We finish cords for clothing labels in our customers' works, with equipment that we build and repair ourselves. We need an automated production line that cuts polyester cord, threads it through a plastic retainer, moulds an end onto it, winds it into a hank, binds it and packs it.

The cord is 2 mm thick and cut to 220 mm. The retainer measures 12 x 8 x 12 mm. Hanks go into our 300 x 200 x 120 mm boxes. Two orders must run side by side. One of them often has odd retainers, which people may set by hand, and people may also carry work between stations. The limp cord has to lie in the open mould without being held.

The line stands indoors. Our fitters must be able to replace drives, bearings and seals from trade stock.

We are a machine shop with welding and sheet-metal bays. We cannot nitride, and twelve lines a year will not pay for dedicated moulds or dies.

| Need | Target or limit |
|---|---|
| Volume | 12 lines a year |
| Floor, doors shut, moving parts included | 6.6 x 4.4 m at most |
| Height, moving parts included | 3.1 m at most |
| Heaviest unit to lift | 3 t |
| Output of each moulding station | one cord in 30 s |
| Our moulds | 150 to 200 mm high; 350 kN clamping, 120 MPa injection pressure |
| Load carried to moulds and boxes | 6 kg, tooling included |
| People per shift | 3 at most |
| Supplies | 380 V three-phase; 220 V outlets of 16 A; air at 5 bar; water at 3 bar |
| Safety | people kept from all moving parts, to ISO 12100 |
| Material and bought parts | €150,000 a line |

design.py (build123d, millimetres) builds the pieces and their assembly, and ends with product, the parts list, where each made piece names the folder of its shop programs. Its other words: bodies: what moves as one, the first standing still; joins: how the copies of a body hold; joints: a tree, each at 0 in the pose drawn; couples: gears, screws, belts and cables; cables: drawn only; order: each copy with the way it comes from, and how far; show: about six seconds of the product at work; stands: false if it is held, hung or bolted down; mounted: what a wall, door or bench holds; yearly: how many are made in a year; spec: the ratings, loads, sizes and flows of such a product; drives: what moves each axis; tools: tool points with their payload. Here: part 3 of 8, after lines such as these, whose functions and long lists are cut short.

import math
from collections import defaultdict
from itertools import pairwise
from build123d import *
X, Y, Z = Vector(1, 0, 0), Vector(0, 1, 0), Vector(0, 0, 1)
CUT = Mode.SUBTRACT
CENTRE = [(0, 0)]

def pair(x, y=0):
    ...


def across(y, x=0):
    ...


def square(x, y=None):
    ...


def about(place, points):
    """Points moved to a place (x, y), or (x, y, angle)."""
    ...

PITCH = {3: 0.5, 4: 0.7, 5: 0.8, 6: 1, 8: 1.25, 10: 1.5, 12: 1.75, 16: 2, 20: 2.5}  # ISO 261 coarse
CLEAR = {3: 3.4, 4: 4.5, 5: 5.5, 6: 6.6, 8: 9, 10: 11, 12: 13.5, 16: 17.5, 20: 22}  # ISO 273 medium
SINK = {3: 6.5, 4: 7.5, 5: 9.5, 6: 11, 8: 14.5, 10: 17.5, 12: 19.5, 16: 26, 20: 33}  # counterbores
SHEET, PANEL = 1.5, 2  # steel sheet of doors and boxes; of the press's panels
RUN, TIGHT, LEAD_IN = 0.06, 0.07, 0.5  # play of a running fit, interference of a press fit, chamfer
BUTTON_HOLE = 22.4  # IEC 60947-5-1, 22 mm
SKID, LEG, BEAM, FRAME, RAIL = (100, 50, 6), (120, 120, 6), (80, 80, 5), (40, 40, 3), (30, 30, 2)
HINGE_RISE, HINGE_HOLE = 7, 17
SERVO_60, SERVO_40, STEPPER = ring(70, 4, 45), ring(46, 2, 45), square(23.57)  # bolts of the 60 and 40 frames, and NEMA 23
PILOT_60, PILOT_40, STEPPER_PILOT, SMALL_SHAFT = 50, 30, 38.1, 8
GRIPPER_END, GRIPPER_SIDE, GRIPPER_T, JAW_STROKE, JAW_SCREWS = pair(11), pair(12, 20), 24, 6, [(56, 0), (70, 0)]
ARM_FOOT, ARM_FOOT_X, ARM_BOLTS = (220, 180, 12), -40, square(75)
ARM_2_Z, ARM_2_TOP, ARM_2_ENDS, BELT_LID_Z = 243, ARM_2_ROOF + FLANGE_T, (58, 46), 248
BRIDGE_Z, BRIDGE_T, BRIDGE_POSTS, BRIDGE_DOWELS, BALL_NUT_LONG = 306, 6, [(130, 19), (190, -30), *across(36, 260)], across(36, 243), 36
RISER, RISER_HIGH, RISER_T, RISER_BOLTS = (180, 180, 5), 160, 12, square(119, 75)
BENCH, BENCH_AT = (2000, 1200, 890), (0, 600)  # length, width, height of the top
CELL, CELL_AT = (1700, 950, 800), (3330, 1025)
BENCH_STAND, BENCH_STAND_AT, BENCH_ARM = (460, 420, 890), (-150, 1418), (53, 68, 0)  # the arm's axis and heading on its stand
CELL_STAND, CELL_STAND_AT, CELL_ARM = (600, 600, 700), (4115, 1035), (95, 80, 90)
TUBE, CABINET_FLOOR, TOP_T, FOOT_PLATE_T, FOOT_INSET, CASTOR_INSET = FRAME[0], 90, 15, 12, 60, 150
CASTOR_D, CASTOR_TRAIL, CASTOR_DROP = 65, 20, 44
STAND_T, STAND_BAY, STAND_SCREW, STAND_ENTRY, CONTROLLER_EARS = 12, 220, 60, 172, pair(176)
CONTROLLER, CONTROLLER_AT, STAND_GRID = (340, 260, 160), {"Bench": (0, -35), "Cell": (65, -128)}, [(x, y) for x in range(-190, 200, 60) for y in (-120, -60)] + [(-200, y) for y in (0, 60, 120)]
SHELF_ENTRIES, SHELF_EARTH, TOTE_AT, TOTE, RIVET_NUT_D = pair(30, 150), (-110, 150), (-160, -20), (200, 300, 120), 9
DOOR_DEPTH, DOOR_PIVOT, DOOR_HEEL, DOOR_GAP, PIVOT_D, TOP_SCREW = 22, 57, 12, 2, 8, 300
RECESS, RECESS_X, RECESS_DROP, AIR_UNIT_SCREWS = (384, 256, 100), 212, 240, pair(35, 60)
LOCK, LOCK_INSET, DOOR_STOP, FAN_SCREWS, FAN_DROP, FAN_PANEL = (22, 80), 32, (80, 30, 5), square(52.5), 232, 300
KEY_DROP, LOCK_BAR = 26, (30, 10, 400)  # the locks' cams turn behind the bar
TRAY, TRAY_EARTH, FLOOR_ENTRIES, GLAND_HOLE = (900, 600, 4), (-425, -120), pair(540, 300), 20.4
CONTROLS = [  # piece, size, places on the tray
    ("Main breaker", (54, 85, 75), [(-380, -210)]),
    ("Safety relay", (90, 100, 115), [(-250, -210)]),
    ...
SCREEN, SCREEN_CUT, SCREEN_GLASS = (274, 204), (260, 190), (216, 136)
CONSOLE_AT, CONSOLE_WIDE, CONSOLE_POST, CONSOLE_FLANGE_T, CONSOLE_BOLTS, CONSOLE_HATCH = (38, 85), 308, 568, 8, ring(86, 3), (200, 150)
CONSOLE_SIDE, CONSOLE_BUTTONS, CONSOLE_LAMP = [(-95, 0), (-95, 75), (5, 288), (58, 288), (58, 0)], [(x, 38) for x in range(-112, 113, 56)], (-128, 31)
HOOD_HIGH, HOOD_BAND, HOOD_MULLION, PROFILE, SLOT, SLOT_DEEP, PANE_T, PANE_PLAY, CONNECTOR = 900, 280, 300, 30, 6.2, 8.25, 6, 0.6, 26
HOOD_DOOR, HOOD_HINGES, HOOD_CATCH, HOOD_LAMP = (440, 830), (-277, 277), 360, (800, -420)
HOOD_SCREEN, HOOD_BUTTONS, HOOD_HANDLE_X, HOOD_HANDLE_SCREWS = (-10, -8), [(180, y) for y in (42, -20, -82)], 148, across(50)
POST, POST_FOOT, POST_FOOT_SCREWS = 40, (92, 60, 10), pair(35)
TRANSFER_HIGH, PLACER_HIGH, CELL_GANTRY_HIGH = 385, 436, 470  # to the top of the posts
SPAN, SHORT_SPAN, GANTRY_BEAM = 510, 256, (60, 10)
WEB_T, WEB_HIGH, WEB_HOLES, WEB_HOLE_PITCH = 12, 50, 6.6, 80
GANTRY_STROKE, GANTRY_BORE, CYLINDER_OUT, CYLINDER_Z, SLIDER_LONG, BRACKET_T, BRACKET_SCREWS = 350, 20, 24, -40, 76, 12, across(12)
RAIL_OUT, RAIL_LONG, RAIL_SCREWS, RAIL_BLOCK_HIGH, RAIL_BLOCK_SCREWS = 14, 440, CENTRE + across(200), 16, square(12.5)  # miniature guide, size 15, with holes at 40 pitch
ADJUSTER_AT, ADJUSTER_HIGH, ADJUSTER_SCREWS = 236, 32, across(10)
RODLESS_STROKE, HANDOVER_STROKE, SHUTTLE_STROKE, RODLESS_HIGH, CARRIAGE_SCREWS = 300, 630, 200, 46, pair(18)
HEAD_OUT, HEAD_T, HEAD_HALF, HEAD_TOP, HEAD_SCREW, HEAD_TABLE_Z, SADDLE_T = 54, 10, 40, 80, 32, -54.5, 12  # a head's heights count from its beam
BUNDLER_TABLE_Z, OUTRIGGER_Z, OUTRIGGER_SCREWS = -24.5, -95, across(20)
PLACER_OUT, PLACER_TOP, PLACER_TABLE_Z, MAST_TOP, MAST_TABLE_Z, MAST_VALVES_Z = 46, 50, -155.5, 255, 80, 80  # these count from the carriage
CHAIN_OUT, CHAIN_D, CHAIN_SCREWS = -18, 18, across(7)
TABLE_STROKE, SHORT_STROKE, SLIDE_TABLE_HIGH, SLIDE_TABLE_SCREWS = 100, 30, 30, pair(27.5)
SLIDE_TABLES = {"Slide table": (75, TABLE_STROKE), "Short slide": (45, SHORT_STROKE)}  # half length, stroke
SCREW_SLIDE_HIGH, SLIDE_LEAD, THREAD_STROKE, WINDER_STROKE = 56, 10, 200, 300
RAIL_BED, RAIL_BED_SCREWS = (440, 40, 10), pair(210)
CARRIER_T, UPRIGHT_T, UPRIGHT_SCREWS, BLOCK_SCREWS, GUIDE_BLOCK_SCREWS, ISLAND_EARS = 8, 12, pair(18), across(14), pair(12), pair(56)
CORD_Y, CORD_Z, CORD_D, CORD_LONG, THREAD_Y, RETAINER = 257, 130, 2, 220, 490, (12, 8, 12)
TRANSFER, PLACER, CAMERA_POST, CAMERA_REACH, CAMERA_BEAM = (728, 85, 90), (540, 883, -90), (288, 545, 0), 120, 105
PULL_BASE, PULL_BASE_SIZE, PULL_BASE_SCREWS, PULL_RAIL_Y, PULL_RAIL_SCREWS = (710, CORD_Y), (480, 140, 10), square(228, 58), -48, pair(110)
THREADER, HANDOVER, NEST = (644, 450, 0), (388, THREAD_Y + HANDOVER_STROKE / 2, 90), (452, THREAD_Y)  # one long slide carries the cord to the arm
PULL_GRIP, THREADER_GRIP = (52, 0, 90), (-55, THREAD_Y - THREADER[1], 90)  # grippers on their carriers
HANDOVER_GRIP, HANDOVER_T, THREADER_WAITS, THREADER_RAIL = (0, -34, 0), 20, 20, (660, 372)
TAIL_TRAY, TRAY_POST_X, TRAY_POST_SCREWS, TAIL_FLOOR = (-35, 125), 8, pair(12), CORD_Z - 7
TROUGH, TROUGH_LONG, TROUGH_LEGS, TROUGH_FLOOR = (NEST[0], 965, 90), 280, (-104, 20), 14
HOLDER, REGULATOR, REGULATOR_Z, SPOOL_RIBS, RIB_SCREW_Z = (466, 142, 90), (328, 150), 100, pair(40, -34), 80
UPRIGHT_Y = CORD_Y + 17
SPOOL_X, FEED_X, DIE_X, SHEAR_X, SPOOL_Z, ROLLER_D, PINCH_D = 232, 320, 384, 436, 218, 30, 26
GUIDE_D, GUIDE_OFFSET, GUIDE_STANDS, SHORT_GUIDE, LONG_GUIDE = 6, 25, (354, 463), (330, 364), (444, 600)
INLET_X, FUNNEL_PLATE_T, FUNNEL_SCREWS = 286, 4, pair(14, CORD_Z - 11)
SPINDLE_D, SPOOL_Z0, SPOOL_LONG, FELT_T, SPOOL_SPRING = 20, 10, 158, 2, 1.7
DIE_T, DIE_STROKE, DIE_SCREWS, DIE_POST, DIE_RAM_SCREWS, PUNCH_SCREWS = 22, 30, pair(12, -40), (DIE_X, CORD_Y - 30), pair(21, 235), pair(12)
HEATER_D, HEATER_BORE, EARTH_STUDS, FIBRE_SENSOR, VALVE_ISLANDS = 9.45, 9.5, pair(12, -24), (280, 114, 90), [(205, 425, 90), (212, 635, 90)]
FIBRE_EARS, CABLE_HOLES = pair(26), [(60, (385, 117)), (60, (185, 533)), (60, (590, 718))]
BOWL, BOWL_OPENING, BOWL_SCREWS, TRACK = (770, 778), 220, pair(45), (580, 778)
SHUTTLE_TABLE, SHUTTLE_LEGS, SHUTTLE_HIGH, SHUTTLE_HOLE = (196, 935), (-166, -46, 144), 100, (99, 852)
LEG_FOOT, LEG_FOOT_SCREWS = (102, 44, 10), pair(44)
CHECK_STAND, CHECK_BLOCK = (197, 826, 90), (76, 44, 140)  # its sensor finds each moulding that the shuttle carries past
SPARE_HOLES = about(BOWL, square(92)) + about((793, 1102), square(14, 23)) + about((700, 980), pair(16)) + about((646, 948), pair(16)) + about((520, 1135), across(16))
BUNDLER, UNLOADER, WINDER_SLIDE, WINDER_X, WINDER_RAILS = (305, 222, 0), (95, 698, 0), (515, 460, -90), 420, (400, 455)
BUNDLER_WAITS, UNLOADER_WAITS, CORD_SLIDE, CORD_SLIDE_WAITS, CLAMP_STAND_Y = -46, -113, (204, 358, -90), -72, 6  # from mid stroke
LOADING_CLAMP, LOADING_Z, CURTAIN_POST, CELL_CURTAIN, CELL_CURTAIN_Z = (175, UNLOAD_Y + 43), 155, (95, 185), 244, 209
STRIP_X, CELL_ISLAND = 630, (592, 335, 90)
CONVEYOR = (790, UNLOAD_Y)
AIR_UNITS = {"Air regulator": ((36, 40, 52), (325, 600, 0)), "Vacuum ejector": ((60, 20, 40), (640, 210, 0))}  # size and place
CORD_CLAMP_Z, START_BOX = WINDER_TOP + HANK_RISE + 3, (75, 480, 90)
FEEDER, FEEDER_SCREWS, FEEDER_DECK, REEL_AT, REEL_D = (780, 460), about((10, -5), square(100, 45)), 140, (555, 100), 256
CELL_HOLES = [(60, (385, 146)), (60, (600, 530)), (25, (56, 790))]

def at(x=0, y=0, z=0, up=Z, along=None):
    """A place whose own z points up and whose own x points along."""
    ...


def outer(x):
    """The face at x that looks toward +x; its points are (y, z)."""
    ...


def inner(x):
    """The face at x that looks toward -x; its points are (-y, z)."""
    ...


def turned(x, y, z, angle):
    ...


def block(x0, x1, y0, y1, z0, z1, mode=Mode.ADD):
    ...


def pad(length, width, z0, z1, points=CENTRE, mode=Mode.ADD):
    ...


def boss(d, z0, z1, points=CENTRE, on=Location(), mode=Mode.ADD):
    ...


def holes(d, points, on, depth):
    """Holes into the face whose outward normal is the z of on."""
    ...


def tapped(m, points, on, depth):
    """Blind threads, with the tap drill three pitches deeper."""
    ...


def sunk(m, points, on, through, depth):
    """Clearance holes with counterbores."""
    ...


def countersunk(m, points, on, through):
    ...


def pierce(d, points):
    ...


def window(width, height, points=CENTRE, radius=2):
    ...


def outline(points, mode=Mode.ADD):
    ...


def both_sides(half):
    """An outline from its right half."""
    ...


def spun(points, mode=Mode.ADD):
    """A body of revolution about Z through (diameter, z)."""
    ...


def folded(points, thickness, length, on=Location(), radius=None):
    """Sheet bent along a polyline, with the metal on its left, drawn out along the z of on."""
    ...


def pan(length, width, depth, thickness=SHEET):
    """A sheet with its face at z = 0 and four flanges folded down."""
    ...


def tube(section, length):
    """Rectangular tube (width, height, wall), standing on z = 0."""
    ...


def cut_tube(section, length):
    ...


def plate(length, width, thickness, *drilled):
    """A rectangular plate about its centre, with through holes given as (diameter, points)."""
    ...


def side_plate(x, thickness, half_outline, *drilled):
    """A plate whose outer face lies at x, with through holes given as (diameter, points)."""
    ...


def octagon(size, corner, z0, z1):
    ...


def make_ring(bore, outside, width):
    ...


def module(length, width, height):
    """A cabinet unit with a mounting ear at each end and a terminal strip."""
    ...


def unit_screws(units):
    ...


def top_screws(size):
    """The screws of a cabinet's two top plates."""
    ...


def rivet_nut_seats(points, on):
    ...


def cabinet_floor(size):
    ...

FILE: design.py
def make_bench_floor():
    return cabinet_floor(BENCH)


def make_cell_floor():
    return cabinet_floor(CELL)


def make_foot_plate():
    with BuildPart() as p:
        block(0, 190, 0, 95, 0, FOOT_PLATE_T)
        holes(12, [(FOOT_INSET, FOOT_INSET), (CASTOR_INSET, FOOT_INSET)], at(z=FOOT_PLATE_T), FOOT_PLATE_T)
    return p.part


def make_levelling_foot():
    with BuildPart() as p:
        spun([(0, 0), (64, 0), (64, 8), (30, 18), (12, 18), (12, 115), (0, 115)])
        for z in (18, CABINET_FLOOR - FOOT_PLATE_T - 10):
            with BuildSketch(Plane.XY.offset(z)):
                RegularPolygon(9, 6, major_radius=False)
            extrude(amount=10)
        holes(CLEAR[8], [(0, 22)], at(z=18), 18)  # for a floor anchor
    return p.part


def make_rivet_nut():
    d, wall = RIVET_NUT_D, FRAME[2]
    with BuildPart() as p:
        spun([(6, -12), (d, -12), (d, -wall - 1.5), (d + 3, -wall - 1), (d + 3, -wall), (d, -wall), (d, -1), (d + 2, 0), (7, 0), (7, -5), (6, -5)])
    return p.part


def make_castor_stem():
    with BuildPart() as p:
        spun([(0, -10), (30, -10), (30, -7), (12, -7), (12, -3), (46, -3), (46, 0), (12, 0), (12, 18), (0, 18)])
    return p.part


def make_castor_fork():
    with BuildPart() as p:
        with BuildSketch(Plane.XZ):
            outline([(-22, -4), (24, -4), (CASTOR_TRAIL + 11, -CASTOR_DROP - 2), (CASTOR_TRAIL + 4, -CASTOR_DROP - 9), (CASTOR_TRAIL - 7, -CASTOR_DROP - 7), (-22, -14)])
        extrude(amount=19, both=True)
        pad(100, 32, -60, -6.95, mode=CUT)
        boss(48, -6.95, -3.05)
        holes(12.1, CENTRE, at(), 7)
        boss(10, -22, 22, on=at(CASTOR_TRAIL, 0, -CASTOR_DROP, Y))
    return p.part


def make_castor_wheel():
    with BuildPart() as p:
        half = [(10.1, 15.9), (20, 15.9), (22, 8), (44, 8), (46, 13), (CASTOR_D - 6, 13), (CASTOR_D, 9)]
        spun(half + [(d, -z) for d, z in reversed(half)])
    return p.part


def make_door_stop():
    return plate(*DOOR_STOP)


def make_door_magnet():
    with BuildPart() as p:
        boss(8, 0, 20)
    return p.part


def make_cable_gland():
    with BuildPart() as p:
        spun([(10.4, -10), (20, -10), (20, 0), (26, 0), (26, 6), (22, 6), (22, 18), (16, 24), (10.4, 24)])
    return p.part


def make_door_handle():
    with BuildPart() as p:
        with BuildSketch():
            RectangleRounded(LOCK[0] - 0.2, LOCK[1] - 0.2, 2)
        extrude(amount=-16)
        pad(28, 90, 0, 4)
        pad(14, 44, 2, 4, [(0, 14)], CUT)
        boss(14, 4, 6, [(0, -KEY_DROP)])
        holes(8.1, [(0, -KEY_DROP)], at(z=6), 22)
    return p.part


def make_lock_cam():
    behind = -DOOR_DEPTH - DOOR_STOP[2] - LOCK_BAR[1] - 0.5
    with BuildPart() as p:
        boss(8, behind, 6)
        block(-8, 30, -8, 8, behind - 3, behind)
        pad(1.5, 6, 2, 6, mode=CUT)
    return p.part


def make_lock_bar():
    with BuildPart() as p:
        pad(*LOCK_BAR[:2], -LOCK_BAR[2], 0)
    return p.part


def make_air_recess():
    with BuildPart() as p:
        pan(*RECESS)
        holes(CLEAR[5], AIR_UNIT_SCREWS, at(), SHEET)
        holes(22, pair(150, 60), at(), SHEET)
        holes(GLAND_HOLE, CENTRE, at(RECESS[0] / 2, 0, -RECESS[2] / 2, X), SHEET)
    return p.part


def make_air_unit():
    with BuildPart() as p:
        block(-72, 72, 38, 82, 0, 60)
        for x, top in ((-38, 118), (38, 104)):
            upright = at(x, 0, 32, Y)
            boss(50, -50, 38, on=upright)
            boss(14, -66, -50, on=upright)
            boss(34, 82, top, on=upright)
        boss(40, 60, 78, [(-38, 60)])
        boss(22, -135, 100, on=at(0, 60, 30, X))
        block(-118, -86, 42, 78, 12, 56)
        holes(5, AIR_UNIT_SCREWS, at(up=-Z, along=-X), 16)
    return p.part


def make_fan():
    with BuildPart() as p:
        octagon(120, 3, -38, 0)
        holes(114, CENTRE, at(), 38)
        boss(46, -38, -4)
        pad(116, 6, -38, -35)
        with PolarLocations(36, 7), Locations(Location((0, 0, -18), (35, 0, 0))):
            Box(34, 28, 1.5)
        holes(4, FAN_SCREWS, at(), 38)
    return p.part


def make_fan_guard():
    with BuildPart() as p:
        with BuildSketch():
            RectangleRounded(120, 120, 5)
            for radius in range(56, 15, -10):
                Circle(radius, mode=CUT)
                Circle(radius - 7)
            for angle in (45, -45):
                Rectangle(120, 4, rotation=angle)
            pierce(CLEAR[4], FAN_SCREWS)
        extrude(amount=2.5)
    return p.part


def make_control_tray():
    return plate(*TRAY, (4, [TRAY_EARTH] + [h for _, size, spots in CONTROLS for spot in spots for h in about(spot, pair(size[0] / 2 + 6))]))


# ---------------------------------------------------------------- stands of the arms
def stand_screws(size):
    return square(size[0] / 2 - TUBE - STAND_SCREW, (size[1] - TUBE) / 2)


def stand_leg(size):
    return cut_tube(FRAME, size[2] - STAND_T - CABINET_FLOOR)


def stand_rail(size):
    with BuildPart() as p:
        tube(FRAME, size[0] - 2 * TUBE)
        rivet_nut_seats(across(stand_screws(size)[0][0]), at(0, TUBE / 2, size[0] / 2 - TUBE, Y))
    return p.part


def stand_top(size, arm):
    riser = turned(*arm[:2], STAND_T, arm[2]) * at(ARM_FOOT_X)
    with BuildPart() as p:
        add(plate(*size[:2], STAND_T))
        countersunk(6, stand_screws(size), at(z=STAND_T), STAND_T)
        holes(8, RISER_BOLTS, riser, STAND_T)
        holes(40, [(-STAND_ENTRY, 0)], riser, STAND_T)
    return p.part


def stand_shelf(size, kind):
    return plate(size[0] - 2 * TUBE - 4, size[1] - TUBE, TRAY[2], (4, [*about(CONTROLLER_AT[kind], CONTROLLER_EARS), SHELF_EARTH]), (GLAND_HOLE, SHELF_ENTRIES))


def make_leg_plug():
    return plate(TUBE, TUBE, FOOT_PLATE_T, (12, CENTRE))


def make_bench_stand_leg():
    return stand_leg(BENCH_STAND)


def make_bench_stand_rail():
    return stand_rail(BENCH_STAND)


def make_bench_stand_tie():
    return cut_tube(FRAME, BENCH_STAND[1] - 2 * TUBE)


def make_bench_stand_top():
    with BuildPart() as p:
        add(stand_top(BENCH_STAND, BENCH_ARM))
        holes(8, STAND_GRID, at(z=STAND_T), STAND_T)
    return p.part


def make_bench_stand_shelf():
    return stand_shelf(BENCH_STAND, "Bench")


def make_cell_stand_leg():
    return stand_leg(CELL_STAND)


def make_cell_stand_rail():
    return stand_rail(CELL_STAND)


def make_cell_stand_top():
    return stand_top(CELL_STAND, CELL_ARM)


def make_robot_controller():
    length, width, high = CONTROLLER
    front, end = at(y=-width / 2, up=-Y), inner(-length / 2)
    with BuildPart() as p:
        pad(length + 24, 40, 0, 3)
        pad(length, width, 0, high)
        holes(CLEAR[4], CONTROLLER_EARS, at(z=3), 3)
        with BuildSketch(Plane(front)):
            for x, z, wide, tall in ((-95, 85, 30, 90), (5, 80, 46, 110), (140, 120, 24, 36), (140, 50, 24, 36)):  # mains inlet, fan filter, sockets
                with Locations((x, z)):
                    RectangleRounded(wide, tall, 3)
            with Locations(*[(82, z) for z in range(40, 130, 26)]):
                RectangleRounded(44, 12, 3)
        extrude(amount=12)
        with BuildSketch(Plane(end)):
            with Locations(*[(y, high / 2) for y in range(-105, 106, 15) if abs(y) > 20]):
                Rectangle(6, 110)
        extrude(amount=-3, mode=CUT)
    return p.part

def make_tote():
    length, width, high = TOTE
    with BuildPart() as p:
        pad(length - 16, width - 16, 0, high)
        pad(length, width, high - 15, high)
        pad(length - 21, width - 21, 3, high, mode=CUT)
    return p.part


def make_cell_stand_shelf():
    return stand_shelf(CELL_STAND, "Cell")


def make_cell_stand_panel():
    with BuildPart() as p:
        pan(CELL_STAND[0] - 2 * TUBE, CELL_STAND[2] - STAND_BAY - CABINET_FLOOR - 2 * TUBE, DOOR_DEPTH)
    return p.part


# ---------------------------------------------------------------- console, screen and lamp
def make_console_flange():
    with BuildPart() as p:
        with BuildSketch():
            Circle(54)
            pierce(40, CENTRE)
            pierce(CLEAR[6], CONSOLE_BOLTS)
        extrude(amount=CONSOLE_FLANGE_T)
    return p.part


def make_console_post():
    return make_ring(51, 57, CONSOLE_POST - 2 * CONSOLE_FLANGE_T)


def console_rear():
    return at(0, CONSOLE_SIDE[3][0], 130, Y)


def console_slope():
    low, high = (Vector(0, *p) for p in CONSOLE_SIDE[1:3])
    return at(*((low + high) / 2), X.cross(high - low).normalized(), X)


def make_console_face():
    with BuildPart() as p:
        folded(CONSOLE_SIDE[3::-1], SHEET, CONSOLE_WIDE, at(-CONSOLE_WIDE / 2, up=X))
        with BuildSketch(Plane(console_slope())):
            Rectangle(*SCREEN_CUT)
        extrude(amount=-SHEET, mode=CUT)
        holes(BUTTON_HOLE, CONSOLE_BUTTONS, at(0, CONSOLE_SIDE[0][0], 0, -Y), SHEET)
        holes(16.4, [CONSOLE_LAMP], at(z=CONSOLE_SIDE[2][1]), SHEET)
    return p.part


def make_console_back():
    (front, _), (back, top) = CONSOLE_SIDE[0], CONSOLE_SIDE[3]
    with BuildPart() as p:
        folded([(front + SHEET, 0), (back, 0), (back, top - SHEET)], SHEET, CONSOLE_WIDE, at(-CONSOLE_WIDE / 2, up=X))
        holes(40, CENTRE, at(z=SHEET), SHEET)
        with BuildSketch(Plane(console_rear())):
            RectangleRounded(*CONSOLE_HATCH, 6)
        extrude(amount=-SHEET, mode=CUT)
    return p.part


def make_console_cover():
    width, height = CONSOLE_HATCH
    with BuildPart() as p:
        pad(width + 12, height + 12, 0, 2)
        pad(30, 1.5, -16, 0, across(height / 2 - 0.95))
        pad(1.5, 30, -6, 0, pair(width / 2 - 0.95))
        pad(30, 1.4, -6, -SHEET - 0.1, across(height / 2 - 0.2))
    return p.part


def make_console_side():
    with BuildPart() as p:
        with BuildSketch():
            outline(CONSOLE_SIDE)
            window(56, 6, [(5, z) for z in range(25, 150, 15)])
        extrude(amount=SHEET)
    return p.part


def make_screen():
    with BuildPart() as p:
        pad(SCREEN_CUT[0] - 0.4, SCREEN_CUT[1] - 0.4, -32, 0)
        pad(*SCREEN, 0, 7)
        chamfer(p.edges().group_by(Axis.Z)[-1], 3)
        pad(*SCREEN_GLASS, 5, 7, mode=CUT)
        pad(12, 12, SHEET - PANE_T - 22, -12, pair(SCREEN_CUT[0] / 2 - 0.2), CUT)
    return p.part


def make_screen_glass():
    with BuildPart() as p:
        pad(*SCREEN_GLASS, 5, 6.5)
    return p.part


def make_panel_clip():
    with BuildPart() as p:
        block(-6, 10, -6, 6, -22, -12)
        boss(4, -SHEET - 24, -SHEET, [(6, 0)])
    return p.part


def make_lamp_pole():
    with BuildPart() as p:
        spun([(0, -14), (16, -14), (16, 0), (50, 0), (50, 5), (16, 9), (16, 120), (0, 120)])
    return p.part


def make_lamp_tier():
    with BuildPart() as p:
        boss(50, 0, 54)
        chamfer(p.edges().filter_by(GeomType.CIRCLE), 2)
    return p.part


# ---------------------------------------------------------------- hood
def slot_section(size):
    """The outline of a square profile with a T-slot in each face."""
    half, mouth = size / 2, SLOT / 2
    wide, floor = half * 0.5, half * 0.45
    side = [(half, -half), (half, -mouth), (half - 2.2, -mouth), (half - 2.2, -wide), (floor + wide - mouth, -wide), (floor, -mouth)]
    side += [(x, -y) for x, y in reversed(side[1:])]
    return [tuple(Vector(p).rotate(Axis.Z, angle))[:2] for angle in (0, 90, 180, 270) for p in side]


def profile(length, size=PROFILE, threaded=False):
    with BuildPart() as p:
        with BuildSketch():
            outline(slot_section(size))
            pierce(8 - PITCH[8], CENTRE)
        extrude(amount=length)
        for end in (at(z=length), at(up=-Z)) if threaded else ():
            holes(8, CENTRE, end, 24)
    return p.part


def make_hood_post():
    return profile(HOOD_HIGH, threaded=True)


def make_hood_long_rail():
    return profile(CELL[0] - 2 * PROFILE)


def make_hood_end_rail():
    return profile(CELL[1] - 2 * PROFILE)


def make_hood_mullion():
    return profile(HOOD_BAND)


def make_hood_strut():
    """Two more carry the light curtains."""
    return profile(HOOD_HIGH - HOOD_BAND - 3 * PROFILE, PROFILE, True)


def make_roof_bar():
    return profile((CELL[1] - 3 * PROFILE) / 2)


def make_hood_door_stile():
    return profile(HOOD_DOOR[1])


def make_hood_door_rail():
    return profile(HOOD_DOOR[0] - 2 * PROFILE)


def make_slot_connector():
    with BuildPart() as p:
        with BuildSketch(Plane.XZ):
            outline([(0, 0), (CONNECTOR, 0), (CONNECTOR, -6), (-6, -6), (-6, CONNECTOR), (0, CONNECTOR)])
        extrude(amount=SLOT / 2, both=True)
    return p.part


def pane(width, height):
    """Fills an opening of that size, with a tongue in each slot; it stands on the lower one."""
    tongue = SLOT_DEEP - PANE_PLAY
    with BuildSketch() as sheet:
        Rectangle(width - 3 * PANE_PLAY, height - 3 * PANE_PLAY)
        Rectangle(width + 2 * tongue, height - 2 * CONNECTOR - 4)
        Rectangle(width - 2 * CONNECTOR - 4, height + 2 * tongue)
    extrude(sheet.sketch, PANE_T / 2, both=True)


def make_hood_side_panel():
    with BuildPart() as p:
        pane(CELL[0] / 2 - HOOD_MULLION - 1.5 * PROFILE, HOOD_BAND)
    return p.part


def make_hood_middle_panel():
    with BuildPart() as p:
        pane(2 * HOOD_MULLION - PROFILE, HOOD_BAND)
    return p.part


def make_hood_screen_panel():
    with BuildPart() as p:
        pane(2 * HOOD_MULLION - PROFILE, HOOD_BAND)
        pad(*SCREEN_CUT, -PANE_T, PANE_T, [HOOD_SCREEN], CUT)
        holes(BUTTON_HOLE, HOOD_BUTTONS, at(z=PANE_T / 2), PANE_T)
    return p.part


def make_hood_door_pane():
    with BuildPart() as p:
        pane(*(side - 2 * PROFILE for side in HOOD_DOOR))
        holes(CLEAR[6], HOOD_HANDLE_SCREWS, at(HOOD_HANDLE_X, 0, PANE_T / 2), PANE_T)
    return p.part


def make_hood_handle():
    span = HOOD_HANDLE_SCREWS[1][1]
    with BuildPart() as p:
        with BuildSketch(Plane.YZ) as bow:
            outline(both_sides([(0, 30), (span - 12, 30), (span - 9, 0), (span + 12, 0), (span + 8, 42), (0, 42)]))
            fillet(bow.vertices().filter_by(lambda v: v.Y > 20 and abs(v.X) > 1), 9)
        extrude(amount=10, both=True)
        holes(6, HOOD_HANDLE_SCREWS, at(up=-Z), 16)
    return p.part


HOOD_POSTS = square((CELL[0] - PROFILE) / 2, (CELL[1] - PROFILE) / 2)


def roof_sheet(*more):
    shift = (-CELL[0] / 4, 0)
    return plate(CELL[0] / 2 - 2, CELL[1], 5, (CLEAR[8], about(shift, HOOD_POSTS[1::2])), *[(d, about(shift, spots)) for d, spots in more])


def make_roof_sheet():
    return roof_sheet()


def make_lamp_roof_sheet():
    return roof_sheet((16.4, [HOOD_LAMP]))


def slot_hinge(leaf, x):
    with BuildPart() as p:
        add(leaf)
        boss(SLOT, -6, 4, [(x, 0)])
        boss(10, 4, 6, [(x, 0)])
        if x < 0:
            pad(6, 7, HINGE_RISE, 18, across(33.5))  # the door's stop
    return p.part


def make_hood_strike():
    with BuildPart() as p:
        pad(26, 40, 0, 2)
        boss(SLOT, -6, 0)
    return p.part


def make_hood_catch():
    slot = (HOOD_HIGH - HOOD_DOOR[1]) / 2
    with BuildPart() as p:
        block(-12, slot + 12, -20, 20, 2.1, 16)
        pad(24, 40, 0, 16, [(slot, 0)])
        boss(SLOT, -6, 0, [(slot, 0)])
    return p.part


def make_cell_curtain():
    half = CELL_CURTAIN / 2
    with BuildPart() as p:
        pad(28, CELL_CURTAIN, 0, 28)
        pad(32, 14, 0, 30, across(half - 7))
        pad(14, CELL_CURTAIN - 40, 27, 28, mode=CUT)  # its window
        boss(SLOT, -6, 0, across(half - 20))
    return p.part


# ---------------------------------------------------------------- top plates
RIB_PLACES = [(*spot, 90) for spot in about((SPOOL_X, UPRIGHT_Y), SPOOL_RIBS)]
TROUGH_PLACES = [(*spot, TROUGH[2]) for spot in about(TROUGH, [(x, 0) for x in TROUGH_LEGS])]


def gantry_posts(place, span):
    return [(*spot, place[2] + 90) for spot in about(place, [(0, 0), (span, 0)])]


def post_holes(posts):
    pierce(6, [h for post in posts for h in about(post, POST_FOOT_SCREWS)])


def rodless_screws(stroke=RODLESS_STROKE):
    return pair(stroke / 2 + 58)


def bench_top(bowl):
    """The right half; the left one is its like, turned over."""
    with BuildPart() as p:
        with BuildSketch():
            outline([(0.5, 0), (BENCH[0] / 2, 0), (BENCH[0] / 2, BENCH[1]), (0.5, BENCH[1])])
            post_holes(gantry_posts(TRANSFER, SPAN) + gantry_posts(PLACER, SHORT_SPAN) + [CAMERA_POST])
            pierce(CLEAR[6], [h for x in (SPOOL_X, FEED_X, DIE_X) for h in about((x, UPRIGHT_Y), UPRIGHT_SCREWS)])
            pierce(CLEAR[6], [h for spot in (DIE_POST, (SHEAR_X, CORD_Y), NEST) for h in about(spot, BLOCK_SCREWS)])
            pierce(CLEAR[6], [h for x in (INLET_X, *GUIDE_STANDS) for h in about((x, CORD_Y - GUIDE_OFFSET, 90), UPRIGHT_SCREWS)])
            pierce(CLEAR[6], [h for stand in (HOLDER, REGULATOR, *RIB_PLACES) for h in about(stand, UPRIGHT_SCREWS)])
            pierce(6, [h for leg in TROUGH_PLACES for h in about(leg, LEG_FOOT_SCREWS)])
            pierce(6, about(PULL_BASE, PULL_BASE_SCREWS) + about(THREADER_RAIL, RAIL_BED_SCREWS))
            pierce(5, about(HANDOVER, rodless_screws(HANDOVER_STROKE)) + about(THREADER, rodless_screws(THREAD_STROKE)))
            pierce(4, about(FIBRE_SENSOR, FIBRE_EARS) + [h for island in VALVE_ISLANDS for h in about(island, ISLAND_EARS)])
            for d, spot in CABLE_HOLES:
                pierce(d, [spot])
            pierce(CLEAR[6], about(TRACK, BOWL_SCREWS))
            if bowl:
                pierce(CLEAR[6], about(BOWL, BOWL_SCREWS))
                pierce(6, [h for x in SHUTTLE_LEGS for h in about((SHUTTLE_TABLE[0] + x, SHUTTLE_TABLE[1], 90), LEG_FOOT_SCREWS)] + about(CHECK_STAND, LEG_FOOT_SCREWS))
                pierce(6, about(CONSOLE_AT, CONSOLE_BOLTS))
                pierce(30, [CONSOLE_AT])
                pierce(60, [SHUTTLE_HOLE])
            else:
                pierce(BOWL_OPENING, [BOWL])
                pierce(6, SPARE_HOLES)
        extrude(amount=TOP_T)
        countersunk(6, [h for h in top_screws(BENCH) if h[0] > 0], at(*BENCH_AT, TOP_T) if bowl else at(*BENCH_AT, 0, -Z), TOP_T)
    return p.part


def make_right_bench_top():
    return bench_top(True)


def make_left_bench_top():
    return bench_top(False)


def make_cell_top():
    """It has the holes for either end of the cell."""
    own = lambda points: [h for middle in (0, CELL[0] / 2) for h in about((CELL[1] / 2, middle, -90), points) if 0 < h[1] < CELL[0] / 2]
    with BuildPart() as p:
        with BuildSketch():
            outline([(0, 0.5), (CELL[1], 0.5), (CELL[1], CELL[0] / 2 - 0.5), (0, CELL[0] / 2 - 0.5)])
            post_holes(gantry_posts(BUNDLER, SPAN) + gantry_posts(UNLOADER, SPAN))
            pierce(CLEAR[6], about(CONVEYOR, UPRIGHT_SCREWS) + about(LOADING_CLAMP, UPRIGHT_SCREWS))
            pierce(6, about(CORD_SLIDE, PULL_BASE_SCREWS) + about(FEEDER, FEEDER_SCREWS))
            pierce(5, about(WINDER_SLIDE, rodless_screws(WINDER_STROKE)))
            pierce(3, [h for x in WINDER_RAILS for h in about((x, *WINDER_SLIDE[1:]), PULL_RAIL_SCREWS)])
            pierce(4, about(START_BOX, pair(40)) + about(CELL_ISLAND, ISLAND_EARS) + unit_screws(AIR_UNITS))
            pierce(CLEAR[8], [CURTAIN_POST, *own(HOOD_POSTS)])
            for d, spot in CELL_HOLES:
                pierce(d, [spot])
        extrude(amount=TOP_T)
        countersunk(6, own(top_screws(CELL)), at(z=TOP_T), TOP_T)
    return p.part


# ---------------------------------------------------------------- gantries and slides
def make_post_foot():
    length, width, thick = POST_FOOT
    with BuildPart() as p:
        pad(length, width, 0, thick)
        pad(POST + 16, width, 0, 28)
        pad(POST + 0.4, width, thick, 28, mode=CUT)
        holes(CLEAR[6], POST_FOOT_SCREWS, at(z=thick), thick)
        countersunk(8, CENTRE, at(up=-Z), thick)
    return p.part


def make_transfer_post():
    return profile(TRANSFER_HIGH - POST_FOOT[2], POST, True)


def make_placer_post():
    return profile(PLACER_HIGH - POST_FOOT[2], POST, True)


def make_cell_post():
    return profile(CELL_GANTRY_HIGH - POST_FOOT[2], POST, True)


def web_screws(span):
    return across(span / 2 - 70)


def make_gantry_beam():
    """Like the web and all that rides on them, from the middle of the beam's top, with x toward the head."""
    width, thick = GANTRY_BEAM
    with BuildPart() as p:
        pad(width, SPAN + 50, -thick, 0)
        countersunk(8, across(SPAN / 2), at(), thick)
        countersunk(5, web_screws(SPAN), at(), thick)
        holes(3, RAIL_SCREWS, at(RAIL_OUT), thick)
        holes(4, [h for spot in across(ADJUSTER_AT, RAIL_OUT) for h in about((*spot, 90), ADJUSTER_SCREWS)], at(), thick)
    return p.part


def make_placer_beam():
    width, thick = GANTRY_BEAM
    with BuildPart() as p:
        block(-25, SPAN - 30, -width / 2, width / 2, 0, thick)
        countersunk(8, [(0, 0), (SHORT_SPAN, 0)], at(z=thick), thick)
        countersunk(5, about((SHORT_SPAN / 2, 0, 90), web_screws(SHORT_SPAN)), at(z=thick), thick)
        holes(5, rodless_screws(), at(SPAN / 2, 0, thick), thick)
    return p.part


CYLINDER_END = GANTRY_STROKE / 2 + SLIDER_LONG / 2 + 8
CYLINDER_PORT = (CYLINDER_END - 4, 26)  # from the middle, and under the axis
BRACKET_BOLTS = [h for spot in pair(CYLINDER_END + BRACKET_T / 2, CYLINDER_Z) for h in about(spot, BRACKET_SCREWS)]


def web(span, *drilled):
    half, top = (span - POST) / 2 - 1, -GANTRY_BEAM[1]
    row = [h for y in range(WEB_HOLE_PITCH // 2, int(half) - 20, WEB_HOLE_PITCH) for h in pair(y, CYLINDER_Z)]
    with BuildPart() as p:
        side_plate(WEB_T / 2, WEB_T, [(half, top - WEB_HIGH), (half, top)], (WEB_HOLES, row), *drilled)
        tapped(5, web_screws(span), at(z=top), 12)
    return p.part


def make_gantry_web():
    return web(SPAN, (CLEAR[5], BRACKET_BOLTS))


def make_placer_web():
    return web(SHORT_SPAN)


def make_cylinder_bracket():
    """From the cylinder's end face."""
    foot = WEB_T / 2 - CYLINDER_OUT
    with BuildPart() as p:
        block(foot, 20, -20, 20, 0, BRACKET_T)
        countersunk(6, CENTRE, at(z=BRACKET_T), BRACKET_T)
        tapped(5, [(y, x) for x, y in BRACKET_SCREWS], at(foot, 0, BRACKET_T / 2, -X), 9)
    return p.part


def make_gantry_cylinder():
    axis = at(up=Y)
    with BuildPart() as p:
        boss(GANTRY_BORE + 2, -CYLINDER_END, CYLINDER_END, on=axis)
        for end in (-1, 1):
            face = at(y=end * CYLINDER_END, up=Y * end)
            boss(GANTRY_BORE + 10, -8, 0, on=face)
            boss(7, -CYLINDER_PORT[1], 0, [(0, end * CYLINDER_PORT[0])])  # air port
            holes(6, CENTRE, face, 10)
    return p.part


def make_gantry_slider():
    face = HEAD_OUT - HEAD_T - CYLINDER_OUT
    with BuildPart() as p:
        block(-16, face, -SLIDER_LONG / 2, SLIDER_LONG / 2, -18, 18)
        boss(GANTRY_BORE + 2.1, -SLIDER_LONG / 2, SLIDER_LONG / 2, on=at(up=Y), mode=CUT)
        holes(5, pair(HEAD_SCREW), outer(face), 7.5)
    return p.part


def make_gantry_rail():
    with BuildPart() as p:
        pad(15, RAIL_LONG, 0, 10)
        pad(3, RAIL_LONG, 5, 7.5, pair(7.5), CUT)
        sunk(3, RAIL_SCREWS, at(z=10), 10, 4.5)
    return p.part


def make_rail_block():
    with BuildPart() as p:
        pad(32, 59, 4, RAIL_BLOCK_HIGH)
        pad(15.1, 59, 4, 10.05, mode=CUT)
        pad(2, 59, 5.05, 7.45, pair(7.05))
        holes(3, RAIL_BLOCK_SCREWS, at(z=RAIL_BLOCK_HIGH), 5)
    return p.part


def make_stroke_adjuster():
    """Its plunger points along x."""
    axis = at(z=RAIL_BLOCK_HIGH + SADDLE_T / 2, up=X)
    with BuildPart() as p:
        pad(14, 30, 0, ADJUSTER_HIGH)
        boss(10, -30, 13, on=axis)
        boss(4, 13, ADJUSTER_AT - GANTRY_STROKE / 2 - HEAD_HALF - 0.1, on=axis)
        boss(14, -12, -7, on=axis)
        sunk(4, ADJUSTER_SCREWS, at(z=ADJUSTER_HIGH), ADJUSTER_HIGH, 10)
    return p.part


def saddle(start, end, m, screws, *faces):
    with BuildPart() as p:
        block(start, end, -HEAD_HALF, HEAD_HALF, 0, SADDLE_T)
        holes(CLEAR[m], screws, at(z=SADDLE_T), SADDLE_T)
        for face in (outer(end), *faces):
            tapped(5, pair(HEAD_SCREW, SADDLE_T / 2), face, 12)
    return p.part


PLACER_SCREWS = about((0, 0, 90), CARRIAGE_SCREWS)
MAST_OUT = PLACER_OUT - HEAD_T  # the drop arm makes up the rest


def make_head_saddle():
    return saddle(-4, HEAD_OUT - HEAD_T, 3, about((RAIL_OUT, 0), RAIL_BLOCK_SCREWS))


def make_placer_saddle():
    """Turned round, its short end takes the mast."""
    return saddle(HEAD_T - MAST_OUT, PLACER_OUT - HEAD_T, 5, PLACER_SCREWS, inner(HEAD_T - MAST_OUT))


def table_screws(z):
    return [(0, z + x) for x, _ in SLIDE_TABLE_SCREWS]


def head_plate(out, table_heights, half_outline, *drilled):
    """Carries a slide table on its outer face, and the drag chain's bracket on top."""
    with BuildPart() as p:
        side_plate(out, HEAD_T, half_outline, *drilled)
        countersunk(5, [h for z in table_heights for h in table_screws(z)], inner(out - HEAD_T), HEAD_T)
        tapped(4, CHAIN_SCREWS, at(out - HEAD_T / 2, 0, half_outline[-1][1]), 10)
    return p.part


HEAD_BOLTS = pair(HEAD_SCREW, RAIL_BLOCK_HIGH + SADDLE_T / 2), pair(HEAD_SCREW, CYLINDER_Z)  # to the saddle, to the slider
OUTRIGGER_BOLTS = [h for spot in pair(HEAD_SCREW, OUTRIGGER_Z) for h in about(spot, OUTRIGGER_SCREWS)]
MAST_VALVE_EARS = pair(HEAD_SCREW, MAST_VALVES_Z)


def make_head_plate():
    return head_plate(HEAD_OUT, [HEAD_TABLE_Z, BUNDLER_TABLE_Z], [(HEAD_HALF - 8, -133), (HEAD_HALF, -125), (HEAD_HALF, HEAD_TOP - 20), (HEAD_HALF - 14, HEAD_TOP)], (CLEAR[5], HEAD_BOLTS[0] + HEAD_BOLTS[1] + OUTRIGGER_BOLTS))


def make_placer_plate():
    return head_plate(PLACER_OUT, [PLACER_TABLE_Z], [(26, -232), (HEAD_HALF, -200), (HEAD_HALF, PLACER_TOP - 20), (HEAD_HALF - 14, PLACER_TOP)], (CLEAR[5], pair(HEAD_SCREW, SADDLE_T / 2)))


def make_mast():
    return head_plate(MAST_OUT, [MAST_TABLE_Z], [(HEAD_HALF, 0), (HEAD_HALF, 135), (14, 160), (14, MAST_TOP)], (CLEAR[5], pair(HEAD_SCREW, SADDLE_T / 2)), (4, MAST_VALVE_EARS))


def make_outrigger():
    end = BUNDLER_OUT - HEAD_T
    with BuildPart() as p:
        with BuildSketch(Plane.XZ):
            outline([(HEAD_OUT, -30), (end, -30), (end, 30), (HEAD_OUT, 30)])
            window(80, 32, [((HEAD_OUT + end) / 2, 0)], 10)
        extrude(amount=HEAD_T / 2, both=True)
        for face in (inner(HEAD_OUT), outer(end)):
            tapped(5, OUTRIGGER_SCREWS, face, 12)
    return p.part


def make_chain_bracket():
    """From the middle of the head plate's top."""
    reach = CHAIN_OUT - CHAIN_D / 2 - 5 - HEAD_OUT + HEAD_T / 2
    with BuildPart() as p:
        folded([(HEAD_T / 2 + 2, 2), (reach, 2), (reach, -24)], 2, 44, at(y=22, up=-Y), 3)
        holes(CLEAR[4], CHAIN_SCREWS, at(z=2), 2)
    return p.part


DROP = MAST_TABLE_Z - PLACER_TABLE_Z


def make_drop_arm():
    root = gripper_on_table(SLIDE_TABLES["Slide table"][0])
    with BuildPart() as p:
        block(20, root[0][0] + DROP + 12, -20, 20, 0, HEAD_T)
        holes(CLEAR[4], root, at(z=HEAD_T), HEAD_T)
        holes(4, about((DROP, 0), root), at(z=HEAD_T), HEAD_T)
    return p.part


def valve_stack(length, width, high, count):
    """A manifold on two ears, with its valves and their coils side by side."""
    pitch = (length - 12) / count
    spots = [(pitch * (k - (count - 1) / 2), 0) for k in range(count)]
    with BuildPart() as p:
        pad(length + 24, min(width, 40), 0, 3)
        pad(length, width, 0, high * 0.45)
        pad(pitch - 3, width - 6, high * 0.45, high * 0.78, spots)
        pad(pitch - 6, width - 20, high * 0.78, high, spots)
        for z in (0.18, 0.34):
            boss(10, -width / 2 - 8, width / 2 + 8, spots, at(z=high * z, up=Y))
        holes(CLEAR[4], pair(length / 2 + 6), at(z=3), 3)
    return p.part


def make_valve_island():
    return valve_stack(2 * ISLAND_EARS[1][0] - 12, 60, 165, 4)


def make_head_valves():
    return valve_stack(2 * HEAD_SCREW - 12, 84, 90, 2)


def make_rodless_slide(stroke=RODLESS_STROKE, raised=0):
    end, (near, far) = stroke / 2 + 40, rodless_screws(stroke)
    with BuildPart() as p:
        pad(2 * end, 36, -raised, 22)
        pad(2 * end, 44, 22, 30)
        pad(35, 52, -raised, 36, pair(end + 17.5))
        sunk(5, [near], at(z=36), 36 + raised, 25 + raised)
        for d, depth in ((CLEAR[5], 36), (SINK[5], 25)):
            with BuildSketch(Plane.XY.offset(36)):
                with Locations(far):
                    SlotCenterToCenter(3, d)
            extrude(amount=-depth - raised, mode=CUT)
    return p.part


def make_threader_slide():
    """Its motor lies in line, under a cover."""
    end, raised = THREAD_STROKE / 2 + 75, RAIL_BED[2]
    with BuildPart() as p:
        add(make_rodless_slide(THREAD_STROKE, raised))
        block(end, end + 26, -24, 24, -raised, 42)
        block(end + 26, end + 116, -34, 34, -raised, 60)
        chamfer(p.edges().filter_by(Axis.X).group_by(Axis.Z)[-1], 5)
        block(end + 30, end + 112, -52, 52, -raised, 3 - raised)
        block(end + 55, end + 90, -12, 12, 60, 72)  # sockets
    return p.part


def make_winder_slide():
    """Its motor lies in line."""
    end, axis = WINDER_STROKE / 2 + 75, at(z=22, up=X)
    with BuildPart() as p:
        add(make_rodless_slide(WINDER_STROKE))
        block(end, end + 26, -22, 22, 0, 44)
        with BuildSketch(Plane(axis).offset(end + 26)) as motor:
            Rectangle(40, 40)
            chamfer(motor.vertices(), 8)
        extrude(amount=52)
        boss(36, end + 78, end + 100, on=axis)  # encoder
    return p.part


def make_pull_slide(side):
    """Its motor is folded back on that side."""
    end = RODLESS_STROKE / 2 + 40
    with BuildPart() as p:
        add(make_rodless_slide())
        block(end + 2, end + 30, 26 * side, 72 * side, 0, 44)
        block(end - 58, end + 2, 32 * side, 72 * side, 2, 42)
        boss(38, end - 84, end - 58, [(52 * side, 22)], outer(0))  # encoder
        block(end - 70, end - 40, 44 * side, 60 * side, 40, 45)  # sockets
        for x in (-end + 30, 0, end - 110):  # limit and home switches
            block(x - 13, x + 13, 18 * side, 27 * side, 1, 12)
    return p.part


def make_rodless_carriage():
    with BuildPart() as p:
        pad(80, 58, 14, RODLESS_HIGH)
        pad(80, 44.1, 21.95, 30.05, mode=CUT)
        pad(80, 37, 14, 22, mode=CUT)
        holes(5, CARRIAGE_SCREWS, at(z=RODLESS_HIGH), 12)
    return p.part


BUNDLER_OUT = FEEDER[1] - BUNDLER[1] - SLIDE_TABLE_HIGH - GRIPPER_T / 2  # brings the fingers over the tape's centre line


def slide_table_body(half, stroke):
    with BuildPart() as p:
        pad(2 * half, 46, 0, 21)
        block(5 - half, stroke + 45 - half, -15, 15, 11, 17, CUT)
        block(5 - half, stroke + 45 - half, -8, 8, 17, 21, CUT)
        boss(9, -35, 35, [(10 - half, 0), (24 - half, 0)], at(z=5.5, up=Y))  # speed controllers and plugs
        pad(2 * half, 4, 13, 17, across(23), CUT)  # grooves for reed switches
        holes(5, SLIDE_TABLE_SCREWS, at(up=-Z), 10.6)
    return p.part


def gripper_seat(half):
    return half - 30


def gripper_on_table(half):
    return [(gripper_seat(half) + z, x) for x, z in GRIPPER_SIDE]


def slide_table(half):
    with BuildPart() as p:
        pad(2 * half, 46, 21.1, SLIDE_TABLE_HIGH)
        block(5 - half, 45 - half, -14.95, 14.95, 11.05, 16.95)
        block(5 - half, 45 - half, -7.5, 7.5, 16, 22)
        holes(4, gripper_on_table(half), at(z=SLIDE_TABLE_HIGH), 8)
        holes(4, square(half - 32, 12), at(-12, 0, SLIDE_TABLE_HIGH), 5)
    return p.part


def make_slide_table_body():
    return slide_table_body(*SLIDE_TABLES["Slide table"])


def make_slide_table():
    return slide_table(SLIDE_TABLES["Slide table"][0])


def make_short_slide_body():
    return slide_table_body(*SLIDE_TABLES["Short slide"])


def make_short_slide():
    return slide_table(SLIDE_TABLES["Short slide"][0])


def make_threader_carrier():
    """The left station has it turned over."""
    x, y, _ = THREADER_GRIP
    rail = THREADER_RAIL[1] - THREADER[1]
    with BuildPart() as p:
        with BuildSketch():
            outline([(-28, rail - 15), (28, rail - 15), (28, y + 20), (x - 12, y + 20), (x - 12, y - 24), (-28, -20)])
            pierce(CLEAR[5], CARRIAGE_SCREWS)
            pierce(CLEAR[3], about((0, rail), GUIDE_BLOCK_SCREWS))
            pierce(CLEAR[4], about(THREADER_GRIP, GRIPPER_END))
            pierce(4, about((TRAY_POST_X, y), TRAY_POST_SCREWS))
        extrude(amount=CARRIER_T)
    return p.part


STANDOFF = BRIDGE_Z - ARM_2_TOP
TRAY_FLOOR = TAIL_FLOOR - 2 * STANDOFF - SCREW_SLIDE_HIGH - CARRIER_T


def trough(start, end, wide, floor, m, screws):
    with BuildPart() as p:
        block(start, end, -wide / 2 - 3, wide / 2 + 3, 0, floor + 7)
        block(start, end, -wide / 2, wide / 2, floor, floor + 7, CUT)
        countersunk(m, screws, at(z=floor), floor)
    return p.part


def make_tail_tray():
    return trough(*(x - TRAY_POST_X for x in TAIL_TRAY), 14, TRAY_FLOOR, 4, TRAY_POST_SCREWS)


TROUGH_SCREWS = [h for x in TROUGH_LEGS for h in about((x, 0), UPRIGHT_SCREWS)]


def make_cord_trough():
    return trough(-TROUGH_LONG / 2, TROUGH_LONG / 2, 26, TROUGH_FLOOR, 6, TROUGH_SCREWS)


def make_rail_bed():
    with BuildPart() as p:
        pad(*RAIL_BED[:2], 0, RAIL_BED[2])
        holes(CLEAR[6], RAIL_BED_SCREWS, at(z=RAIL_BED[2]), RAIL_BED[2])
        holes(3, PULL_RAIL_SCREWS, at(z=RAIL_BED[2]), RAIL_BED[2])
    return p.part


def make_handover_carrier():
    x, y, _ = HANDOVER_GRIP
    with BuildPart() as p:
        block(-28, 28, y - GRIPPER_T / 2, 25, 0, HANDOVER_T)
        sunk(5, CARRIAGE_SCREWS, at(z=HANDOVER_T), HANDOVER_T, 10)
        sunk(4, GRIPPER_END, at(x, y, up=-Z), HANDOVER_T, 7)
    return p.part


def make_pull_carrier():
    """It carries a gripper on the bench, and the clamp's stand in the cell."""
    (x, y, angle), half = PULL_GRIP, 12 - PULL_RAIL_Y
    with BuildPart() as p:
        block(-28, x + GRIPPER_T / 2, -half, half, 0, CARRIER_T)
        holes(CLEAR[5], CARRIAGE_SCREWS, at(z=CARRIER_T), CARRIER_T)
        holes(CLEAR[3], square(GUIDE_BLOCK_SCREWS[1][0], PULL_RAIL_Y), at(z=CARRIER_T), CARRIER_T)
        countersunk(4, GRIPPER_END, turned(x, y, 0, angle) * at(up=-Z), CARRIER_T)
        countersunk(6, UPRIGHT_SCREWS, CLAMP_STAND * at(z=-CARRIER_T, up=-Z), CARRIER_T)
    return p.part


def make_pull_base():
    return plate(*PULL_BASE_SIZE, (CLEAR[6], PULL_BASE_SCREWS), (5, rodless_screws()), (3, square(PULL_RAIL_SCREWS[1][0], PULL_RAIL_Y)))


def make_guide_rail():
    with BuildPart() as p:
        pad(400, 11, 0, 32)
        pad(400, 15, 32, 38)
        pad(400, 20, 0, 22)
        sunk(3, PULL_RAIL_SCREWS, at(z=38), 38, 29)
    return p.part


def make_guide_block():
    with BuildPart() as p:
        pad(56, 30, 28, RODLESS_HIGH)
        pad(56, 15.1, 31.95, 38.05, mode=CUT)
        pad(56, 12, 28, 32, mode=CUT)
        holes(3, GUIDE_BLOCK_SCREWS, at(z=RODLESS_HIGH), 6)
    return p.part


# ---------------------------------------------------------------- cord feed, die and shear
UPRIGHT_FACE = at(y=-UPRIGHT_T / 2, up=-Y)


def upright(half_outline, *drilled):
    """A plate that stands on edge, screwed from under the top plate."""
    with BuildPart() as p:
        with BuildSketch(Plane(UPRIGHT_FACE)):
            outline(both_sides(half_outline))
            for d, points in drilled:
                pierce(d, points)
        extrude(amount=-UPRIGHT_T)
        tapped(6, UPRIGHT_SCREWS, at(up=-Z), 14)
    return p.part


def stepper_seat(x, z):
    return (STEPPER_PILOT + 0.4, [(x, z)]), (CLEAR[4], about((x, z), STEPPER))


def make_spool_stand():
    return upright([(48, 0), (48, SPOOL_Z - 20), (22, SPOOL_Z + 22)], (CLEAR[8], [(0, SPOOL_Z)]), (CLEAR[5], pair(SPOOL_RIBS[1][0], RIB_SCREW_Z)))

def make_spool_rib():
    back = -SPOOL_RIBS[0][1] - UPRIGHT_T / 2
    with BuildPart() as p:
        with BuildSketch(Plane(UPRIGHT_FACE)):
            outline([(-back, 0), (back, 0), (back, RIB_SCREW_Z + 30), (back - 14, RIB_SCREW_Z + 30), (-back, 24)])
        extrude(amount=-UPRIGHT_T)
        tapped(6, UPRIGHT_SCREWS, at(up=-Z), 14)
        tapped(5, [(0, RIB_SCREW_Z)], outer(back), 14)
    return p.part


def make_air_regulator():
    with BuildPart() as p:
        add(module(36, 40, 44))
        boss(30, -44, 56, on=at(z=19, up=Y))  # bonnet and knob
        boss(32, 30, 52)  # gauge
        holes(27, CENTRE, at(z=52), 2)
    return p.part


def make_spool_spindle():
    with BuildPart() as p:
        spun([(0, 0), (32, 0), (32, 8), (SPINDLE_D, 8), (SPINDLE_D, 184), (SPINDLE_D - 2, 185), (0, 185)])
        tapped(8, CENTRE, at(up=-Z), 16)
    return p.part


def make_cord_spool():
    with BuildPart() as p:
        spun([(SPINDLE_D + 0.4, 0), (74, 0), (74, 3), (66, 3), (66, SPOOL_LONG - 3), (74, SPOOL_LONG - 3), (74, SPOOL_LONG), (SPINDLE_D + 0.4, SPOOL_LONG)])
    return p.part


ROLLER_Z, PINCH_Z = CORD_Z - (ROLLER_D + CORD_D - 1) / 2, CORD_Z + (PINCH_D + CORD_D - 1) / 2


def make_feed_stand():
    return upright([(32, 0), (32, PINCH_Z + 4), (18, PINCH_Z + 18)], *stepper_seat(0, ROLLER_Z), (8, [(0, PINCH_Z)]))


def make_feed_roller():
    with BuildPart() as p:
        spun([(SMALL_SHAFT, 0), (ROLLER_D - 1, 0), (ROLLER_D, LEAD_IN), (ROLLER_D, 17.5), (ROLLER_D - 1, 18), (SMALL_SHAFT, 18)])
        holes(4, CENTRE, at(ROLLER_D / 2, 0, 14, X), ROLLER_D / 2)
    return p.part


def make_set_screw():
    with BuildPart() as p:
        boss(4, -8, 0)
    return p.part


def make_pinch_roller():
    with BuildPart() as p:
        spun([(0, -10), (8, -10), (8, 0), (14, 0), (14, 3), (PINCH_D, 3), (PINCH_D, 19), (0, 19)])
    return p.part


def make_guide_stand():
    return upright([(GUIDE_OFFSET + 8, 0), (GUIDE_OFFSET + 8, CORD_Z + 8)], (GUIDE_D + 0.1, [(GUIDE_OFFSET, CORD_Z)]))


def make_short_guide():
    return make_ring(GUIDE_D - 2, GUIDE_D, SHORT_GUIDE[1] - SHORT_GUIDE[0])


def make_long_guide():
    return make_ring(GUIDE_D - 2, GUIDE_D, LONG_GUIDE[1] - LONG_GUIDE[0])


def make_cord_funnel():
    throat = CORD_D + 0.7  # passes the stiffened end, 2 x 1.2
    with BuildPart() as p:
        spun([(throat + 0.6, -12.5), (GUIDE_D - 1, -12.5), (GUIDE_D, -12), (GUIDE_D, 0), (11, 0), (11, 6), (9, 6), (7, 4.5), (throat, -3), (throat, -12)])
    return p.part


def make_funnel_plate():
    with BuildPart() as p:
        with BuildSketch():
            with Locations((0, CORD_Z - 5)):
                RectangleRounded(42, 26, 2)
            pierce(GUIDE_D + 0.1, [(0, CORD_Z)])
            pierce(CLEAR[4], FUNNEL_SCREWS)
        extrude(amount=FUNNEL_PLATE_T)
    return p.part


def pedestal(length, width, height):
    pad(length, width, 0, height)
    tapped(6, BLOCK_SCREWS, at(up=-Z), 13)


def make_die_post():
    with BuildPart() as p:
        pedestal(40, 50, CORD_Z - DIE_T)
        tapped(4, DIE_SCREWS, at(0, CORD_Y - DIE_POST[1], CORD_Z - DIE_T), 12)
    return p.part


def make_hot_die():
    with BuildPart() as p:  # shapes the cord's end
        block(-18, 18, -72, 9, -DIE_T, 0)
        block(-18, 18, -CORD_D / 2, CORD_D / 2, -1.2, 0, CUT)
        holes(CLEAR[4], DIE_SCREWS, at(), DIE_T)
        holes(HEATER_BORE, CENTRE, at(0, -72, -DIE_T / 2, -Y), 81)
        tapped(4, EARTH_STUDS, at(), 11)
        holes(4, CENTRE, at(18, -60, -DIE_T / 2, X), 36)
    return p.part


def make_cartridge_heater():
    with BuildPart() as p:
        boss(HEATER_D, -75, 0)
    return p.part


def make_die_stand():
    return upright([(28, 0), (28, 270)], (4, DIE_RAM_SCREWS))


def make_die_cylinder():
    with BuildPart() as p:
        pad(54, 22, 195, 270)
        holes(8.1, pair(10), at(z=195, up=-Z), 12)
        boss(14, 207, 217 + DIE_STROKE, pair(10), mode=CUT)
        holes(CLEAR[4], DIE_RAM_SCREWS, at(y=-11, up=-Y), 22)
    return p.part


def make_die_ram():
    with BuildPart() as p:
        pad(52, 20, 182, 193)
        boss(8, 193, 240, pair(10))
        boss(13.9, 207 + DIE_STROKE, 217 + DIE_STROKE, pair(10))
        holes(4, PUNCH_SCREWS, at(z=182, up=-Z), 9)
    return p.part


def make_die_punch():
    low = CORD_Z + DIE_STROKE
    with BuildPart() as p:
        pad(36, 18, low, 182)
        sunk(4, PUNCH_SCREWS, at(z=low, up=-Z), 182 - low, 8)
    return p.part


SHEAR_SEAT, SHEAR_D, SHEAR_SWING = 30, 30, 30


def make_shear_post():
    with BuildPart() as p:
        pedestal(40, 50, 75)
        holes(SHEAR_D, CENTRE, at(z=75), 75 - SHEAR_SEAT)
        holes(4, CENTRE, at(0, -25, 58, -Y), 50)
    return p.part


def bevel(start, end, side):
    """Bevels a blade 3 thick that lies on that side of y = 0, along its edge from start to end, as (x, z)."""
    a, b = (Vector(x, 0, z) for x, z in (start, end))
    with BuildSketch(Plane(a, Y.cross(b - a), b - a)) as wedge:
        outline([(-side, side * 0.2), (0, side * 0.2), (side * 3, side * 3.2), (-side, side * 3.2)])
    extrude(wedge.sketch, (b - a).length + 3, dir=b - a, mode=CUT)


def make_air_shear():
    pivot = CORD_Z - 14
    edge = (-1, pivot + 8), (-1, pivot + 30)
    with BuildPart() as p:  # the blades pass each other on y = 0, like scissors
        boss(SHEAR_D - 0.1, SHEAR_SEAT, 100)
        with BuildSketch(Plane.XZ):
            outline([(-7, 100), (7, 100), (7, pivot + 6), *edge, (-7, pivot + 26), (-9, pivot + 16)])
        extrude(amount=3)
        bevel(*edge, -1)
        boss(4, -3, 5, on=at(0, 0, pivot, Y))
        boss(8, 3.05, 5, on=at(0, 0, pivot, Y))
    return p.part


def make_shear_blade():
    edge = (2, 7), (10, 29)
    with BuildPart() as p:
        with BuildSketch(Plane.XZ.offset(-0.02)):
            outline([(-5, -6), (6, -6), (14, 16), (15, 24), *edge[::-1], (-5, 5)])
            pierce(4.1, CENTRE)
        extrude(amount=-3)
        bevel(*edge, 1)
    return p.part


def make_retainer_nest():
    top = CORD_Z + 25.5
    with BuildPart() as p:  # two horns stop the placer's gripper, and the seat is open to the rear
        pedestal(30, 50, top)
        pad(RETAINER[0] + 0.5, 50, CORD_Z - RETAINER[2] / 2, top, mode=CUT)
        block(-15, 15, -15, 25, CORD_Z - CORD_D, top, CUT)
        pad(30, GUIDE_D + 1, CORD_Z - RETAINER[2] / 2, top, mode=CUT)
        tapped(4, FUNNEL_SCREWS, at(15, up=X), 7)
        tapped(4, FUNNEL_SCREWS, at(-15, up=-X, along=-Y), 7)
    return p.part


CAMERA_ARM_Y, CAMERA_AT = THREAD_Y - CAMERA_POST[1], CAMERA_BEAM - 20


def make_camera_arm():
    """One lies across the post, and a second on the end of that carries the sensor."""
    with BuildPart() as p:
        pad(2 * CAMERA_BEAM, 40, 0, 10)
        countersunk(8, CENTRE, at(z=10), 10)
        holes(5, [h for spot in pair(CAMERA_ARM_Y) for h in about(spot, pair(10))], at(z=10), 10)
        holes(CLEAR[5], across(10, CAMERA_AT - CAMERA_REACH), at(z=10), 10)
        holes(CLEAR[4], across(10, CAMERA_AT), at(z=10), 10)
    return p.part


def make_vision_sensor():
    with BuildPart() as p:
        pad(46, 46, -80, 0)
        boss(36, -96, -80)
        holes(4, across(10), at(), 8)
    return p.part
